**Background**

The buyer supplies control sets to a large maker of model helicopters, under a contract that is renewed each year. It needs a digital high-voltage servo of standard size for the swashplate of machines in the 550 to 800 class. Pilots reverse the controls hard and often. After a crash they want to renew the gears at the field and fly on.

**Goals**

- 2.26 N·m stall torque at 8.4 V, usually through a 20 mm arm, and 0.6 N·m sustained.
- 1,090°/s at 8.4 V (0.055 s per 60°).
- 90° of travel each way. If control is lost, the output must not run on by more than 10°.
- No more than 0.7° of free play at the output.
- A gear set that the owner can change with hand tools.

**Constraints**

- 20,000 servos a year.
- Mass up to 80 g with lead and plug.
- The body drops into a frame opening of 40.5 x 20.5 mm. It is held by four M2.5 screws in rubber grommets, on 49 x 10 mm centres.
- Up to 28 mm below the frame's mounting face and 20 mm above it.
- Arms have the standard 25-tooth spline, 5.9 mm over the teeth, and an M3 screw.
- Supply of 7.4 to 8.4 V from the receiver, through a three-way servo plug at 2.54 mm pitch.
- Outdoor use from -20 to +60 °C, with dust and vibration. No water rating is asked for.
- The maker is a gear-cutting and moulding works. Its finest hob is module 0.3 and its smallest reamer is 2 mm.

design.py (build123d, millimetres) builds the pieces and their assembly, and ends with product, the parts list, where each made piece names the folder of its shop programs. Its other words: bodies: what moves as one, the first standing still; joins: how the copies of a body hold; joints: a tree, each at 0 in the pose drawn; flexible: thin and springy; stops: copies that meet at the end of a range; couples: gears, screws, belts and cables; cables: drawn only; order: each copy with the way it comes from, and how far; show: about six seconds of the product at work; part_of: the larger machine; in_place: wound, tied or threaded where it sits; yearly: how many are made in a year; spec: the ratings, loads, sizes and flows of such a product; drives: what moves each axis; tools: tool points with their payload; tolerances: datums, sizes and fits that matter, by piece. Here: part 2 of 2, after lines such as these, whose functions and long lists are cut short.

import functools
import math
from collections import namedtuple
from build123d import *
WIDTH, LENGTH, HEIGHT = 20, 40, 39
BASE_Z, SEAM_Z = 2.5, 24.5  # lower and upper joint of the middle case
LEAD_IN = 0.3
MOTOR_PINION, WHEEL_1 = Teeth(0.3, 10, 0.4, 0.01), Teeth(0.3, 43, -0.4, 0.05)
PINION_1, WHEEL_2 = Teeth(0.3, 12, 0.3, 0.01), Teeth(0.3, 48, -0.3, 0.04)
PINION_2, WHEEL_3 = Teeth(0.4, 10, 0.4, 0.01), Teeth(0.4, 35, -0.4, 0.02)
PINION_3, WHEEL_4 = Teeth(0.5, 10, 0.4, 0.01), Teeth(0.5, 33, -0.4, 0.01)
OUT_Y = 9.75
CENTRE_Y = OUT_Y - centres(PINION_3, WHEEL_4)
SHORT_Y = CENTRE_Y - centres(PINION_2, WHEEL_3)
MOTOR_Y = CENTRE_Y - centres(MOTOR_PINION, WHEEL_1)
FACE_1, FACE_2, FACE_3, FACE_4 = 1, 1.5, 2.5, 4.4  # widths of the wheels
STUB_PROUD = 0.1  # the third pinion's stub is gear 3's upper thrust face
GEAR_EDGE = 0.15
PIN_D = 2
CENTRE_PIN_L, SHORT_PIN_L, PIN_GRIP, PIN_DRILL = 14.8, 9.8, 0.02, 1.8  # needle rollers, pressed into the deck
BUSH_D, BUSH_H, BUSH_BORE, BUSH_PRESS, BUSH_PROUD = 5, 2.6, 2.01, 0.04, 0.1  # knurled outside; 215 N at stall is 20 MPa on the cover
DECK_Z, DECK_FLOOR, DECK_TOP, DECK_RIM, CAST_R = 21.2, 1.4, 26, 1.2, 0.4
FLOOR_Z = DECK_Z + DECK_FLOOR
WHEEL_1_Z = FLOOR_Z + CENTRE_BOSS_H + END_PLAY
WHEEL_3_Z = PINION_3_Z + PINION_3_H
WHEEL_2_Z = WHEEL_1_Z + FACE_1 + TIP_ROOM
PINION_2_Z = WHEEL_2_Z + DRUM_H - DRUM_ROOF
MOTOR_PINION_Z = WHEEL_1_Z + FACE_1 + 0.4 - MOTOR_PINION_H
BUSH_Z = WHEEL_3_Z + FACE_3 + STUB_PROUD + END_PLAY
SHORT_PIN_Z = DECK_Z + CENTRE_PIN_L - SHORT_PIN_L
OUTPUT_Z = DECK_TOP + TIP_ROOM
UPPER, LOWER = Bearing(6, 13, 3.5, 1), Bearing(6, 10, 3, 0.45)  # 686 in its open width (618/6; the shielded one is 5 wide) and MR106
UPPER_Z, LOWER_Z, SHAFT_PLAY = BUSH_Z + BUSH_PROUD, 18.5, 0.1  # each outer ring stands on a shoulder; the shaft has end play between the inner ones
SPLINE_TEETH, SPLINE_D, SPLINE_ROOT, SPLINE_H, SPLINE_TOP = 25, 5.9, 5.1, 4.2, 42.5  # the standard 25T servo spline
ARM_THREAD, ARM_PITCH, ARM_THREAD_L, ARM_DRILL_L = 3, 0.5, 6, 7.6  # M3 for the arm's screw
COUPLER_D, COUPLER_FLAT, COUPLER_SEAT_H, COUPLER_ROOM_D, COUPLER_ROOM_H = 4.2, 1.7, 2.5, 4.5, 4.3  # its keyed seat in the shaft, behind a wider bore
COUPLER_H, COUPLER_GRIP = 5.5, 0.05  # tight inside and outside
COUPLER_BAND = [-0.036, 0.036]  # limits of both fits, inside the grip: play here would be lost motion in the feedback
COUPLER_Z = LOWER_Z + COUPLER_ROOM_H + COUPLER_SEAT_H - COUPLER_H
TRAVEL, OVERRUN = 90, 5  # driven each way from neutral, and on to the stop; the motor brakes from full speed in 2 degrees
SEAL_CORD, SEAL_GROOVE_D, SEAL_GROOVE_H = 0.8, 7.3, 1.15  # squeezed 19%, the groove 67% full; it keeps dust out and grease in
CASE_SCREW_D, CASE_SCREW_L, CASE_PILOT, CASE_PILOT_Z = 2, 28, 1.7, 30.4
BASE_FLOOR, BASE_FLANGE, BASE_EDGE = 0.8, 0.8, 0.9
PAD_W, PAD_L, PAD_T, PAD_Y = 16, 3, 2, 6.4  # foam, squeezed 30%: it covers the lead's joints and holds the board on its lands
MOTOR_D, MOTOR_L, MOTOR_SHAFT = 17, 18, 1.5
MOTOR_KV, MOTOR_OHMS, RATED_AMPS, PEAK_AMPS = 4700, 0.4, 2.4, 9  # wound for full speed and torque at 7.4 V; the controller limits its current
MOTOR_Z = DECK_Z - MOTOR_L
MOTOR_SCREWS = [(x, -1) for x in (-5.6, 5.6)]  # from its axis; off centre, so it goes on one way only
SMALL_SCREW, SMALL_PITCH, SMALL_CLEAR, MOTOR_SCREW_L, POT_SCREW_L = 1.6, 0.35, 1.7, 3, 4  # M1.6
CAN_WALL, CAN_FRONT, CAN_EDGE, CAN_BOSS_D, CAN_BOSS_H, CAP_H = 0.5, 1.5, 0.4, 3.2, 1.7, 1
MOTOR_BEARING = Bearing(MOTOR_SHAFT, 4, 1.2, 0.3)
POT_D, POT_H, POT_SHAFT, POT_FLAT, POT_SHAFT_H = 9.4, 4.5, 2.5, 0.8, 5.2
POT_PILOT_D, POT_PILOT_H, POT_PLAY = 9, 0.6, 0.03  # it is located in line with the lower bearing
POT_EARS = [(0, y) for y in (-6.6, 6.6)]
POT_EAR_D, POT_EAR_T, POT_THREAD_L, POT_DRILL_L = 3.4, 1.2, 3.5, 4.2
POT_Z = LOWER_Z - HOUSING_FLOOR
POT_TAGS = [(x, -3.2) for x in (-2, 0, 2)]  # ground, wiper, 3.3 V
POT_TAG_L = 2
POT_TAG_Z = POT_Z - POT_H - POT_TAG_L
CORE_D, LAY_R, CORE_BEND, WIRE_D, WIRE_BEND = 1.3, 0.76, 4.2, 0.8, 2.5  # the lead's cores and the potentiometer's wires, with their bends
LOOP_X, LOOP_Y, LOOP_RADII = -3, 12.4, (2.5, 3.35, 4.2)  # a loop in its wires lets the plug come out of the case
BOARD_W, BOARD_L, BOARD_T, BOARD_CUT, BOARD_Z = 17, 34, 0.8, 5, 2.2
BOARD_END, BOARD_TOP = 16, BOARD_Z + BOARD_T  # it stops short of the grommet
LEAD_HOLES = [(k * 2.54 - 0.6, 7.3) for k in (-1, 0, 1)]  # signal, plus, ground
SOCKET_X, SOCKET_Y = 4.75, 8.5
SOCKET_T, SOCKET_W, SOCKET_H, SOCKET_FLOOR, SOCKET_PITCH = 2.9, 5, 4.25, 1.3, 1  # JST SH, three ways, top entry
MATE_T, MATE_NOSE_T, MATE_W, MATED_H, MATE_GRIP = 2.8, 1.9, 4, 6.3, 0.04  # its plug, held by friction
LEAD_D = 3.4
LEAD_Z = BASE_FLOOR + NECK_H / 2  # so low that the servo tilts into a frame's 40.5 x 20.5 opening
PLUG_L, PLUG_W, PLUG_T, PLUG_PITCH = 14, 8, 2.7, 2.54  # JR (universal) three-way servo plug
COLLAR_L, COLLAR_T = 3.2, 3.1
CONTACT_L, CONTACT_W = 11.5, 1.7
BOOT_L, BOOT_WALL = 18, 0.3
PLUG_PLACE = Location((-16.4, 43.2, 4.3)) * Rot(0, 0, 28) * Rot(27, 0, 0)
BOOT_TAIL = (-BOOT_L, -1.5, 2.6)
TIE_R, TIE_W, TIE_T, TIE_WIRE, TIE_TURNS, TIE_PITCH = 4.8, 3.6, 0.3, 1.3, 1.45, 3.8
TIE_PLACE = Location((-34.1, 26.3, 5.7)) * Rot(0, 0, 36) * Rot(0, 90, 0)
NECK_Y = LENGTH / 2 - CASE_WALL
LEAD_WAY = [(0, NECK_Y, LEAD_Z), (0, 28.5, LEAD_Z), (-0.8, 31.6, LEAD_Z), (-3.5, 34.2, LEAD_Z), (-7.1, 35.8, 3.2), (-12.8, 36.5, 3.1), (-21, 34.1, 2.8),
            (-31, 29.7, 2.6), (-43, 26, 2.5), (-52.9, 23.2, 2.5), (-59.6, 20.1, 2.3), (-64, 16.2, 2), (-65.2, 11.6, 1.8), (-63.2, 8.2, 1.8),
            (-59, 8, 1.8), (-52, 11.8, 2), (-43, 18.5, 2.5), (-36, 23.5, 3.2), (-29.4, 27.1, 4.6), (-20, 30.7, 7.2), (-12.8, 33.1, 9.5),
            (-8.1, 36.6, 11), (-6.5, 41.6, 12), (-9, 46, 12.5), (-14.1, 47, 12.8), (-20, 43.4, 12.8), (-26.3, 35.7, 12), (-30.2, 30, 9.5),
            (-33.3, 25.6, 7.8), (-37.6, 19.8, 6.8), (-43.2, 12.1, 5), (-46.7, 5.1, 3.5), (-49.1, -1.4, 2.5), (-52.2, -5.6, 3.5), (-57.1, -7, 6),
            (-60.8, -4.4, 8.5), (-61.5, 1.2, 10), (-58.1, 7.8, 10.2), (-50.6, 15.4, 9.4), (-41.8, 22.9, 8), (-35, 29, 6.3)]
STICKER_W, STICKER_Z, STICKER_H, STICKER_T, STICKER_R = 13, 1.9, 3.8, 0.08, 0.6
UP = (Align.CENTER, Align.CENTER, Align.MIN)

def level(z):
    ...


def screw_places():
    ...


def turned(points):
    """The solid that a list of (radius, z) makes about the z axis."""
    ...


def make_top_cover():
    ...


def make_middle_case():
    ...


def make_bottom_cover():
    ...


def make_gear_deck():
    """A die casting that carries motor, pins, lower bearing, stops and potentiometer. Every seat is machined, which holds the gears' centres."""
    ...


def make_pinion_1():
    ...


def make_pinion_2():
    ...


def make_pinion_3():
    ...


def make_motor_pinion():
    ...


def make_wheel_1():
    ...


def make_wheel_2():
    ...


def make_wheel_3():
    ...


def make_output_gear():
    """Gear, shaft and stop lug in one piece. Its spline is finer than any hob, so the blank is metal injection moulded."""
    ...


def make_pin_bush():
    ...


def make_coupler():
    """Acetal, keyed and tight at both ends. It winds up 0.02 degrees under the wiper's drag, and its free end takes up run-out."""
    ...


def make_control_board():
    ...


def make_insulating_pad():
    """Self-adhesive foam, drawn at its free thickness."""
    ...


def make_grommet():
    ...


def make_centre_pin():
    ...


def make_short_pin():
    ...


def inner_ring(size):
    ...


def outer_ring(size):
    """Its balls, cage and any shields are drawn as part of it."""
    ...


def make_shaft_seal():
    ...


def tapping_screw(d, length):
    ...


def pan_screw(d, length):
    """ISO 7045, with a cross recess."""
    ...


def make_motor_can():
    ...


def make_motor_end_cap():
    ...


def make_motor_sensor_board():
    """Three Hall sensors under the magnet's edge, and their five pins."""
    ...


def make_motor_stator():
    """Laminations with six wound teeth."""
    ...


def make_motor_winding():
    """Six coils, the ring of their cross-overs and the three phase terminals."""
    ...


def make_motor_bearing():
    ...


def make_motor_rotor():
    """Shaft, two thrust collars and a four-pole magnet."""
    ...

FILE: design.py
def make_potentiometer():
    """z = 0 is its mounting face."""
    with BuildPart() as pot:
        with BuildSketch():
            SlotCenterToCenter(math.dist(*POT_EARS), POT_EAR_D, rotation=90)
            with Locations(*POT_EARS):
                Circle(SMALL_CLEAR / 2, mode=Mode.SUBTRACT)
        extrude(amount=-POT_EAR_T)
        with Locations((0, 0, -POT_H)):
            Cylinder(POT_D / 2, POT_H, align=UP)
        Cylinder((POT_PILOT_D - POT_PLAY) / 2, POT_PILOT_H, align=UP)
        chamfer(pot.edges().group_by(Axis.Z)[-1], LEAD_IN)
        with Locations((0, 0, -POT_H - POT_TAG_L)), Locations(*POT_TAGS):
            Box(1, 0.3, POT_TAG_L, align=UP)
        wiper, shaft = POT_D / 2 - 1.2, POT_SHAFT / 2 + 0.03
        add(turned([(0, 1 - POT_H), (wiper, 1 - POT_H), (wiper, -2), (shaft, -2), (shaft, POT_PILOT_H), (0, POT_PILOT_H)]), mode=Mode.SUBTRACT)
    return pot.part


def make_potentiometer_shaft():
    """Its flat begins with a ramp."""
    top, step = POT_SHAFT_H, COUPLER_Z - POT_Z - 0.5
    with BuildPart() as shaft:
        wiper, r = POT_D / 2 - 1.3, POT_SHAFT / 2
        add(turned([(0, 1.05 - POT_H), (wiper, 1.05 - POT_H), (wiper, -2.05), (r, -2.05), (r, top - LEAD_IN), (r - LEAD_IN, top), (0, top)]))
        with BuildSketch(Plane.XZ):
            Polygon((POT_FLAT, step), (POT_SHAFT, step), (POT_SHAFT, top), (POT_FLAT - LEAD_IN, top), (POT_FLAT, top - LEAD_IN), align=None)
        extrude(amount=POT_SHAFT, both=True, mode=Mode.SUBTRACT)
    return shaft.part


def socket_ways():
    return [(0, k * SOCKET_PITCH) for k in (1, 0, -1)]


def mate_nose(less=0):
    """Two cut corners key the plug in its socket."""
    with BuildSketch(mode=Mode.PRIVATE) as outline:
        Rectangle(MATE_NOSE_T - less, MATE_W - less)
        chamfer(outline.vertices().group_by(Axis.X)[0], 0.4)
    return outline.sketch


def make_sensor_socket():
    """Its solder tails are left off."""
    with BuildPart() as socket:
        Box(SOCKET_T, SOCKET_W, SOCKET_H, align=UP)
        with BuildSketch(level(SOCKET_FLOOR)):
            add(mate_nose(MATE_GRIP))
        extrude(amount=SOCKET_H, mode=Mode.SUBTRACT)
        with Locations((0, 0, SOCKET_FLOOR)), Locations(*socket_ways()):
            Box(0.5, 0.2, 2, align=UP)
    return socket.part


def make_sensor_plug():
    """Drawn at its height in the socket, in one with its three crimp contacts."""
    with BuildPart() as plug:
        with BuildSketch(level(SOCKET_FLOOR)):
            add(mate_nose())
        extrude(amount=SOCKET_H - SOCKET_FLOOR)
        chamfer(plug.edges().group_by(Axis.Z)[0], GEAR_EDGE)
        with Locations((0, 0, SOCKET_H)):
            Box(MATE_T, MATE_W, MATED_H - SOCKET_H, align=UP)
            with Locations(*socket_ways()):
                Cylinder(WIRE_D / 2, MATED_H - SOCKET_H, align=UP, mode=Mode.SUBTRACT)
        with Locations((0, 0, SOCKET_FLOOR)), Locations(*socket_ways()):
            Box(0.5, 0.2, 2.2, align=UP, mode=Mode.SUBTRACT)
    return plug.part


def plug_ways():
    return [k * PLUG_PITCH for k in (-1, 0, 1)]


def make_plug_housing():
    """x runs from its back to its mouth, z across the three ways."""
    ahead = (Align.MIN, Align.CENTER, Align.CENTER)
    with BuildPart() as housing:
        Box(PLUG_L, PLUG_T, PLUG_W, align=ahead)
        chamfer(housing.edges().filter_by(Axis.X).group_by(Axis.Y)[0], 0.5)
        Box(COLLAR_L, COLLAR_T, PLUG_W, align=ahead)
        for z in plug_ways():
            with Locations((0, 0, z)):
                Box(CONTACT_L + 1.3, CONTACT_W, CONTACT_W, align=ahead, mode=Mode.SUBTRACT)
                Box(PLUG_L, 0.9, 0.9, align=ahead, mode=Mode.SUBTRACT)
            with Locations((6, -PLUG_T / 2, z)):
                Box(2.5, PLUG_T - CONTACT_W, CONTACT_W - 0.2, align=ahead, mode=Mode.SUBTRACT)  # latch window
    return housing.part


def make_plug_contact():
    """Socket for a 0.64 square pin, with its crimp barrel."""
    ahead = (Align.MIN, Align.CENTER, Align.CENTER)
    with BuildPart() as contact:
        Box(CONTACT_L, CONTACT_W, CONTACT_W, align=ahead)
        with Locations((CONTACT_L - 6, 0)):
            Box(6, 0.64, 0.64, align=ahead, mode=Mode.SUBTRACT)
        with BuildSketch(Plane.YZ):
            Circle(CORE_D / 2)
        extrude(amount=3, mode=Mode.SUBTRACT)
    return contact.part


def make_plug_boot():
    """Sleeve shrunk over the stripped end of the lead."""
    with BuildPart() as boot:
        for wall, mode in ((BOOT_WALL, Mode.ADD), (0, Mode.SUBTRACT)):
            tail = LEAD_D + 0.2
            for share, thick, wide in ((0, COLLAR_T - 0.8, PLUG_W - 0.8), (0.1, tail, PLUG_W - 0.6), (0.45, tail + 0.3, 6), (0.8, tail + 0.2, 4.4), (1, tail, tail + 0.1)):
                x, y, z = BOOT_TAIL
                with BuildSketch(Plane.YZ.offset(x * share)), Locations((y * share, z * share)):
                    RectangleRounded(thick + 2 * wall, wide + 2 * wall, thick * (0.25 + 0.22 * share) + wall)
            loft(ruled=True, mode=mode)
    return boot.part


def make_twist_tie():
    """A ribbon with a wire along its middle, wound round the folded lead."""
    with BuildPart() as tie:
        with BuildLine():
            Helix(TIE_PITCH, TIE_PITCH * TIE_TURNS, TIE_R, center=(0, 0, -TIE_PITCH * TIE_TURNS / 2), lefthand=True)
        with BuildSketch(Plane.XZ), Locations((TIE_R, -TIE_PITCH * TIE_TURNS / 2)):
            Rectangle(TIE_T, TIE_W)
            with Locations((TIE_T / 2, 0)):
                Circle(TIE_WIRE / 2)
        sweep(is_frenet=True)
    return tie.part


def make_inspection_seal():
    with BuildPart() as seal:
        with BuildSketch(Plane.XZ):
            RectangleRounded(STICKER_W, STICKER_H, STICKER_R, align=(Align.CENTER, Align.MIN))
        extrude(amount=STICKER_T)
    return seal.part


def tooth_ahead(y, z):
    """Place of a gear with a tooth toward the motor end."""
    return Location((0, y, z), (0, 0, -90))


def tooth_behind(y, z):
    """Place of a gear with a tooth toward the lead."""
    return Location((0, y, z), (0, 0, 90))


def gap_behind(teeth, y, z):
    """Place of a gear with a gap toward the lead."""
    return Location((0, y, z), (0, 0, 90 + 180 / teeth.count))


if __name__ == "__main__":
    on_motor, on_socket = Location((0, MOTOR_Y, MOTOR_Z)), Location((SOCKET_X, SOCKET_Y, BOARD_TOP))
    bush, motor_bearing, contact = make_pin_bush(), make_motor_bearing(), make_plug_contact()
    case_screw, motor_screw, pot_screw = tapping_screw(CASE_SCREW_D, CASE_SCREW_L), pan_screw(SMALL_SCREW, MOTOR_SCREW_L), pan_screw(SMALL_SCREW, POT_SCREW_L)
    assembly = Compound(children=[
        Location() * make_middle_case(),  # Middle case-1
        Location() * make_top_cover(),  # Top cover-1
        Location() * make_bottom_cover(),  # Bottom cover-1
        Location() * make_gear_deck(),  # Gear deck-1
        *[Location((x, y, BASE_Z - BASE_FLANGE), (180, 0, 0)) * case_screw for x, y in screw_places()],  # Case screw
        *[Location((0, y, BUSH_Z + BUSH_H), (180, 0, 0)) * bush for y in (CENTRE_Y, SHORT_Y)],  # Pin bush
        Location((0, CENTRE_Y, DECK_Z)) * make_centre_pin(),  # Centre pin-1
        Location((0, SHORT_Y, SHORT_PIN_Z)) * make_short_pin(),  # Short pin-1
        gap_behind(MOTOR_PINION, MOTOR_Y, MOTOR_PINION_Z) * make_motor_pinion(),  # Motor pinion-1
        tooth_ahead(CENTRE_Y, WHEEL_1_Z) * make_wheel_1(),  # First wheel-1
        tooth_ahead(CENTRE_Y, WHEEL_1_Z) * make_pinion_1(),  # First pinion-1
        gap_behind(WHEEL_2, SHORT_Y, WHEEL_2_Z) * make_wheel_2(),  # Second wheel-1
        gap_behind(PINION_2, SHORT_Y, PINION_2_Z) * make_pinion_2(),  # Second pinion-1
        tooth_ahead(CENTRE_Y, WHEEL_3_Z) * make_wheel_3(),  # Third wheel-1
        tooth_behind(CENTRE_Y, WHEEL_3_Z + FACE_3 + STUB_PROUD) * Rot(180, 0, 0) * make_pinion_3(),  # Third pinion-1
        tooth_behind(OUT_Y, OUTPUT_Z) * make_output_gear(),  # Output gear-1
        tooth_behind(OUT_Y, COUPLER_Z) * make_coupler(),  # Coupler-1
        Location((0, OUT_Y, LOWER_Z)) * inner_ring(LOWER),  # Lower bearing inner ring-1
        Location((0, OUT_Y, LOWER_Z)) * outer_ring(LOWER),  # Lower bearing outer ring-1
        Location((0, OUT_Y, UPPER_Z)) * inner_ring(UPPER),  # Upper bearing inner ring-1
        Location((0, OUT_Y, UPPER_Z)) * outer_ring(UPPER),  # Upper bearing outer ring-1
        Location((0, OUT_Y, UPPER_Z + UPPER.width + SEAL_GROOVE_H - SEAL_CORD / 2)) * make_shaft_seal(),  # Shaft seal-1
        on_motor * make_motor_can(),  # Motor can-1
        on_motor * make_motor_end_cap(),  # Motor end cap-1
        on_motor * make_motor_stator(),  # Motor stator-1
        on_motor * make_motor_winding(),  # Motor winding-1
        on_motor * make_motor_sensor_board(),  # Motor Hall board-1
        *[on_motor * Pos(0, 0, z) * motor_bearing for z in (2 * CAP_H - MOTOR_BEARING.width, MOTOR_L - CAN_FRONT)],  # Motor bearing
        on_motor * make_motor_rotor(),  # Motor rotor-1
        *[Location((x, MOTOR_Y + y, FLOOR_Z)) * motor_screw for x, y in MOTOR_SCREWS],  # Motor screw
        Location((0, OUT_Y, POT_Z)) * make_potentiometer(),  # Potentiometer-1
        tooth_behind(OUT_Y, POT_Z) * make_potentiometer_shaft(),  # Potentiometer shaft-1
        *[Location((x, OUT_Y + y, POT_Z - POT_EAR_T), (180, 0, 0)) * pot_screw for x, y in POT_EARS],  # Potentiometer screw
        Location((0, 0, BOARD_Z)) * make_control_board(),  # Control board-1
        on_socket * make_sensor_socket(),  # Sensor socket-1
        on_socket * make_sensor_plug(),  # Sensor plug-1
        Location((0, PAD_Y, BASE_FLOOR)) * make_insulating_pad(),  # Insulating pad-1
        Location(Plane((0, LENGTH / 2, LEAD_Z), x_dir=(-1, 0, 0), z_dir=(0, 1, 0))) * make_grommet(),  # Grommet-1
        PLUG_PLACE * make_plug_housing(),  # Plug housing-1
        *[PLUG_PLACE * Pos(1.3, 0, z) * contact for z in plug_ways()],  # Plug contact
        PLUG_PLACE * make_plug_boot(),  # Plug boot-1
        TIE_PLACE * make_twist_tie(),  # Twist tie-1
        Location((0, -LENGTH / 2, STICKER_Z)) * make_inspection_seal(),  # Inspection seal-1
    ])


def cable(places, d, finish):
    """A cable through points on the case, each with the way it heads there."""
    return {"d": d, "finish": finish, "through": [["case", list(point), list(Vector(way).normalized())] for point, way in places]}


def run(points, d, finish, first=None):
    """A cable that flows through points."""
    points = [Vector(p) for p in points]
    steps = [(b - a).normalized() for a, b in zip(points, points[1:])]
    return cable(zip(points, [first or steps[0], *(a + b for a, b in zip(steps, steps[1:])), steps[-1]]), d, finish)


def lead_core(hole, turn, colour):
    """Out of the jacket, up over the board's end, and down into its hole."""
    start = Vector(0, NECK_Y, LEAD_Z) + Vector(0, 0, LAY_R).rotate(Axis.Y, turn)
    crown = Vector(0.9 * hole[0], hole[1] + CORE_BEND, BOARD_TOP + CORE_BEND)
    rise = crown - start
    return cable([(start, (0, -1, 0.15)), (start + rise / 2, (rise.X, rise.Y + rise.Z ** 2 / -rise.Y, 2 * rise.Z)), (crown, (0, -1, 0)), ((*hole, BOARD_TOP), DOWN)],
                 CORE_D, f"{colour} plastic")


def sensor_wire(tag, radius, way, colour):
    """Down from a tag, three quarters round a rising loop, and down into the plug."""
    y, low, high, plug = OUT_Y + tag[1], POT_TAG_Z - WIRE_BEND, BOARD_TOP + MATED_H + WIRE_BEND, (SOCKET_X, SOCKET_Y + way[1])
    return cable([((tag[0], y, POT_TAG_Z), DOWN), ((tag[0], y + WIRE_BEND, low), (0, 1, 0)), ((LOOP_X + radius, LOOP_Y, low), (0, 1, 0)),
                  ((LOOP_X, LOOP_Y + radius, (3 * low + high) / 4), (-1, 0, 0.3)), ((LOOP_X - radius, LOOP_Y, (low + 3 * high) / 4), (0, -1, 0.3)),
                  ((LOOP_X, LOOP_Y - radius, high), (1, 0, 0)), ((plug[0] - WIRE_BEND, plug[1], high), (1, 0, 0)),
                  ((*plug, BOARD_TOP + MATED_H), DOWN), ((*plug, BOARD_TOP + SOCKET_H), DOWN)], WIRE_D, f"{colour} plastic")


def in_plug(x, y, z):
    return (PLUG_PLACE * Pos(x, y, z)).position


def put(*copies, way=(0, 0, 1), travel=25):
    return {"put": list(copies), "from": list(way), "travel": travel}


def hinge(name, y, **more):
    return {"name": name, "type": "hinge", "on": "case", "moves": name, "at": [0, y, OUTPUT_Z], "axis": [0, 0, 1], **more}


def mesh(follows, drive, pinion_teeth, wheel_teeth, *copies):
    return {"follows": follows, "drive": drive, "ratio": -wheel_teeth.count / pinion_teeth.count, "between": list(copies)}


DOWN = (0, 0, -1)
PLASTIC, GEAR_STEEL, BLACK = "PBT-GF30", "case-hardening steel 16MnCr5", "#2b2b2b plastic"
MOTOR = f"brushless motor 17 x 18 with Hall sensors, Sm2Co17 magnet and knurled shaft, 8.4 V, {MOTOR_OHMS} ohm, {RATED_AMPS} A rated, {PEAK_AMPS} A peak, {MOTOR_KV} rpm/V"
POT = "servo potentiometer 5 kohm, 220 degrees"
PLUG = "JR servo plug, 3 ways, gilt crimp contacts"
MOTOR_PARTS = ["Motor can-1", "Motor end cap-1", "Motor stator-1", "Motor winding-1", "Motor Hall board-1", "Motor bearing-1", "Motor bearing-2", "Motor rotor-1"]
CONTACTS = ["Plug contact-1", "Plug contact-2", "Plug contact-3"]
STALL_NM, SPEED = 2.26, 1090  # 18.3 mN m at the current limit and 36,100 rpm at the motor, through 198.7:1 at 63%
ARM_L = 20  # of the arm that the user fits
JACKET_END = in_plug(*(0.5 * v for v in BOOT_TAIL))

product = {
    "name": "High-voltage brushless servo, standard size",
    "yearly": 20000,
    "pieces": {
        "Middle case": {"folder": "middle_case", "material": "aluminium 6061-T6", "finish": "#d42a4c anodised aluminium"},
        "Top cover": {"folder": "top_cover", "material": PLASTIC, "finish": BLACK},
        "Bottom cover": {"folder": "bottom_cover", "material": PLASTIC, "finish": BLACK},
        "Gear deck": {"folder": "gear_deck", "material": "aluminium A380", "finish": "aluminium"},
        "Pin bush": {"folder": "pin_bush", "material": "brass C360", "finish": "brass"},
        "Motor pinion": {"folder": "motor_pinion", "material": "brass C360", "finish": "brass"},
        "First wheel": {"folder": "first_wheel", "material": GEAR_STEEL, "finish": "steel"},
        "First pinion": {"folder": "first_pinion", "material": GEAR_STEEL, "finish": "steel"},
        "Second wheel": {"folder": "second_wheel", "material": GEAR_STEEL, "finish": "steel"},
        "Second pinion": {"folder": "second_pinion", "material": GEAR_STEEL, "finish": "steel"},
        "Third wheel": {"folder": "third_wheel", "material": GEAR_STEEL, "finish": "steel"},
        "Third pinion": {"folder": "third_pinion", "material": GEAR_STEEL, "finish": "steel"},
        "Output gear": {"folder": "output_gear", "material": "stainless steel 420", "finish": "stainless steel"},
        "Coupler": {"folder": "coupler", "material": "acetal (POM)", "finish": "white plastic"},
        "Control board": {"folder": "control_board", "material": "FR4", "finish": "green plastic"},
        "Insulating pad": {"folder": "insulating_pad", "material": "foam", "finish": "grey rubber"},
        "Grommet": {"folder": "grommet", "material": "rubber NBR", "finish": "black rubber"},
        "Case screw": {"bought": f"TAPPING {CASE_SCREW_D}x{CASE_SCREW_L}"},
        "Motor screw": {"bought": f"ISO7045 M{SMALL_SCREW}x{MOTOR_SCREW_L}"},
        "Potentiometer screw": {"bought": f"ISO7045 M{SMALL_SCREW}x{POT_SCREW_L}"},
        "Centre pin": {"bought": f"needle roller {PIN_D} x {CENTRE_PIN_L}, hardened and ground", "material": "bearing steel 100Cr6", "finish": "steel"},
        "Short pin": {"bought": f"needle roller {PIN_D} x {SHORT_PIN_L}, hardened and ground", "material": "bearing steel 100Cr6", "finish": "steel"},
        "Lower bearing inner ring": {"bought": "ball bearing MR106ZZ 6 x 10 x 3", "finish": "steel", "grams": 0.2},
        "Lower bearing outer ring": {"bought": "ball bearing MR106ZZ 6 x 10 x 3", "finish": "steel", "grams": 0.5},
        "Upper bearing inner ring": {"bought": "ball bearing 686 open (618/6) 6 x 13 x 3.5", "finish": "steel", "grams": 0.6},
        "Upper bearing outer ring": {"bought": "ball bearing 686 open (618/6) 6 x 13 x 3.5", "finish": "steel", "grams": 1.3},
        "Shaft seal": {"bought": f"ORING {UPPER.bore}x{SEAL_CORD}", "material": "rubber NBR"},
        "Motor can": {"bought": MOTOR, "material": "steel", "finish": "zinc steel", "grams": 4.6,
                      "threads": [{"male": False, "d": SMALL_SCREW, "pitch": SMALL_PITCH, "from": [x, y, MOTOR_L], "to": [x, y, MOTOR_L - CAN_BOSS_H]} for x, y in MOTOR_SCREWS]},
        "Motor end cap": {"bought": MOTOR, "material": "PBT-GF30", "finish": "black plastic", "grams": 0.6},
        "Motor stator": {"bought": MOTOR, "material": "electrical steel M270-35A", "finish": "blackened steel", "grams": 6.3},
        "Motor winding": {"bought": MOTOR, "material": "copper", "finish": "copper", "grams": 3.9},
        "Motor Hall board": {"bought": MOTOR, "material": "FR4", "finish": "green plastic", "grams": 0.2},
        "Motor bearing": {"bought": MOTOR, "material": "steel", "finish": "steel", "grams": 0.1},
        "Motor rotor": {"bought": MOTOR, "material": "steel", "finish": "steel", "grams": 3.3},
        "Potentiometer": {"bought": POT, "finish": "#2f6b4a plastic", "grams": 0.8},
        "Potentiometer shaft": {"bought": POT, "finish": "brass", "grams": 0.6},
        "Sensor socket": {"bought": "JST SH header BM03B-SRSS-TB, 3 ways", "finish": "#e8dfc8 plastic", "grams": 0.06},
        "Sensor plug": {"bought": "JST SH plug SHR-03V-S with crimp contacts, 3 ways", "finish": "white plastic", "grams": 0.04},
        "Plug housing": {"bought": PLUG, "material": "PA6", "finish": BLACK, "grams": 0.25},
        "Plug contact": {"bought": PLUG, "material": "phosphor bronze", "finish": "gold", "grams": 0.08},
        "Plug boot": {"bought": f"glue-lined heat-shrink sleeve 9/3, {BOOT_L} long", "material": "TPE", "finish": "black rubber", "grams": 0.15},
        "Twist tie": {"bought": "plastic-covered wire twist tie", "finish": BLACK, "grams": 0.2, "flexible": True},
        "Inspection seal": {"bought": "self-adhesive tamper seal 13 x 4", "material": "PET", "finish": "white plastic", "grams": 0.01},
    },
    "bodies": {
        "case": ["Middle case-1"],
        "output": ["Output gear-1", "Coupler-1", "Potentiometer shaft-1", "Lower bearing inner ring-1", "Upper bearing inner ring-1"],
        "gear 3": ["Third wheel-1", "Third pinion-1"],
        "gear 2": ["Second wheel-1", "Second pinion-1"],
        "gear 1": ["First wheel-1", "First pinion-1"],
        "rotor": ["Motor rotor-1", "Motor pinion-1"],
    },
    "joins": [
        ["Motor can-1", "Middle case-1", "glue"],  # heat-conducting silicone: the case takes the motor's heat, and the deck locates it
        ["Motor pinion-1", "Motor rotor-1", "press"],
        ["First pinion-1", "First wheel-1", "press"],
        ["Second pinion-1", "Second wheel-1", "press"],
        ["Third pinion-1", "Third wheel-1", "press"],
        ["Coupler-1", "Output gear-1", "press"],
        ["Potentiometer shaft-1", "Coupler-1", "press"],
        ["Lower bearing outer ring-1", "Gear deck-1", "press"],
        ["Upper bearing outer ring-1", "Top cover-1", "press"],
        ["Centre pin-1", "Gear deck-1", "press"],
        ["Short pin-1", "Gear deck-1", "press"],
        ["Pin bush-1", "Top cover-1", "press"],
        ["Pin bush-2", "Top cover-1", "press"],
        ["Control board-1", "Motor winding-1", "solder"],
        ["Control board-1", "Motor Hall board-1", "solder"],
        ["Sensor socket-1", "Control board-1", "solder"],
        ["Sensor plug-1", "Sensor socket-1", "press"],
        ["Insulating pad-1", "Bottom cover-1", "glue"],
        ["Plug boot-1", "Plug housing-1", "glue"],
        ["Inspection seal-1", "Middle case-1", "glue"],
        ["Inspection seal-1", "Bottom cover-1", "glue"],
    ],
    "joints": [hinge("output", OUT_Y, range=[-TRAVEL, TRAVEL]), hinge("gear 3", CENTRE_Y), hinge("gear 2", SHORT_Y), hinge("gear 1", CENTRE_Y), hinge("rotor", MOTOR_Y)],
    "stops": [{"joint": "output", "at": way * (TRAVEL + OVERRUN), "between": ["Output gear-1", "Gear deck-1"]} for way in (-1, 1)],

    "couples": [
        mesh("gear 3", "output", PINION_3, WHEEL_4, "Third pinion-1", "Output gear-1"),
        mesh("gear 2", "gear 3", PINION_2, WHEEL_3, "Second pinion-1", "Third wheel-1"),
        mesh("gear 1", "gear 2", PINION_1, WHEEL_2, "First pinion-1", "Second wheel-1"),
        mesh("rotor", "gear 1", MOTOR_PINION, WHEEL_1, "Motor pinion-1", "First wheel-1"),
    ],
    # The rated torque takes 2.4 A. The peak is the stall, at the current limit, for 0.6 s.
    "drives": [{"joint": "output", "by": ["Motor stator-1", "Motor rotor-1"], "rated": 0.6, "peak": STALL_NM, "speed": SPEED, "brake": False}],
    "tools": [{"on": "Output gear-1", "at": [0, OUT_Y, SPLINE_TOP], "payload_kg": 0}],  # it carries no weight, but pushes 113 N on its arm
    # Supply: 7.4 to 8.4 V from the receiver, 5.4 A at stall and 9 A for a moment as it speeds up, through the plug and the lead's red and brown cores to J1.
    # 3.3 V, 25 mA, from the regulator U2 feeds the controller U1, the amplifier U3, the clock U4, the potentiometer and the Hall sensors.
    # Motor: three half bridges (Q1 to Q6) on the board, straight onto its terminals at J3.
    # U3 reads the shunt R1 by two tracks of its own: 0.3 V an amp, up to 11 A.
    # U1 must hold the motor's current to 9 A, and cut it back to 2.4 A after 0.6 s of blocking; its firmware is left out
    # Hall sensors: five pins at J4. Potentiometer: three wires and a keyed plug to J2. Command pulse: the lead's orange core, timed by U4 to 50 ppm.
    # There is no brake and no stop button: taking the supply away stops the drive.
    "cables": [
        run([*LEAD_WAY, in_plug(*BOOT_TAIL), JACKET_END], LEAD_D, "black rubber", first=(0, 1, 0)),
        *[lead_core(*core) for core in zip(LEAD_HOLES, (-120, 0, 120), ("orange", "red", "brown"))],
        *[run([JACKET_END + in_plug(0, 0, z / 4) - in_plug(0, 0, 0), in_plug(0, 0, z), in_plug(4.3, 0, z)], CORE_D, f"{colour} plastic")
          for z, colour in zip(plug_ways(), ("orange", "red", "brown"))],
        *[sensor_wire(*wire) for wire in zip(POT_TAGS, LOOP_RADII, socket_ways(), ("black", "white", "red"))],
    ],
    "order": [
        put("Middle case-1"),
        {"group": "motor", "steps": [put(*MOTOR_PARTS), put("Motor pinion-1")]},
        {"group": "deck", "steps": [put("Gear deck-1"), put("Lower bearing outer ring-1", "Lower bearing inner ring-1"), put("Centre pin-1", "Short pin-1"),
                                    put("@motor", way=DOWN), put("Motor screw-1", "Motor screw-2"),
                                    put("Potentiometer-1", "Potentiometer shaft-1", way=DOWN), put("Potentiometer screw-1", "Potentiometer screw-2", way=DOWN)]},
        put("@deck", travel=30),
        {"group": "gear 1", "steps": [put("First wheel-1"), put("First pinion-1")]},
        put("@gear 1"),
        {"group": "gear 2", "steps": [put("Second wheel-1"), put("Second pinion-1")]},
        put("@gear 2"),
        {"group": "output", "steps": [put("Output gear-1"), put("Coupler-1", way=DOWN)]},
        put("@output"),
        {"group": "gear 3", "steps": [put("Third pinion-1"), put("Third wheel-1")]},
        put("@gear 3"),
        {"group": "top", "steps": [put("Top cover-1"), put("Pin bush-1", "Pin bush-2", way=DOWN), put("Shaft seal-1", way=DOWN),
                                   put("Upper bearing inner ring-1", "Upper bearing outer ring-1", way=DOWN)]},
        put("@top"),
        # the sensor's wires reach out of the case, so its plug goes in before the board does
        {"group": "board", "steps": [put("Control board-1"), put("Sensor socket-1"), put("Sensor plug-1")]},
        put("@board", way=DOWN),
        put("Grommet-1", way=DOWN),  # it is bonded on the lead, which is soldered to the board on the bench, with its plug already on
        {"group": "bottom", "steps": [put("Bottom cover-1"), put("Insulating pad-1")]},
        put("@bottom", way=DOWN),
        put(*[f"Case screw-{k}" for k in range(1, 5)], way=DOWN, travel=35),
        put("Inspection seal-1", way=(0, -1, 0), travel=10),
        {"group": "plug", "steps": [put("Plug housing-1", *CONTACTS), put("Plug boot-1", way=in_plug(-1, 0, 0) - in_plug(0, 0, 0), travel=10)]},
        put("@plug"),
        {"put": ["Twist tie-1"], "in_place": "wound"},
    ],
    "show": [{"move": {"output": 45}, "seconds": 1}, {"move": {"output": -45}, "seconds": 1.2}, {"move": {"output": TRAVEL}, "seconds": 1.4},
             {"move": {"output": -TRAVEL}, "seconds": 1.6}, {"move": {"output": 0}, "seconds": 1}],
    "part_of": "model helicopter",
    "tolerances": {"Coupler": {"features": [{"at": [-(POT_SHAFT - COUPLER_GRIP) / 2, 0, COUPLER_H / 4], "size": COUPLER_BAND},
                                            {"at": [-(COUPLER_D + COUPLER_GRIP) / 2, 0, COUPLER_H - COUPLER_SEAT_H / 2], "size": COUPLER_BAND}]}},
    "spec": {"grams": 70, "volts": 8.4, "watts": 20,  # 2.4 A at the rated torque
             "loads": [{"joint": "output", "newton_metres": STALL_NM},
                       {"on": "Output gear-1", "newtons": STALL_NM * 1000 / ARM_L, "way": [1, 0, 0], "at": [0, OUT_Y, SPLINE_TOP - 1]}],
             "mates": [["Output gear-1", f"M{ARM_THREAD}"]]},
}
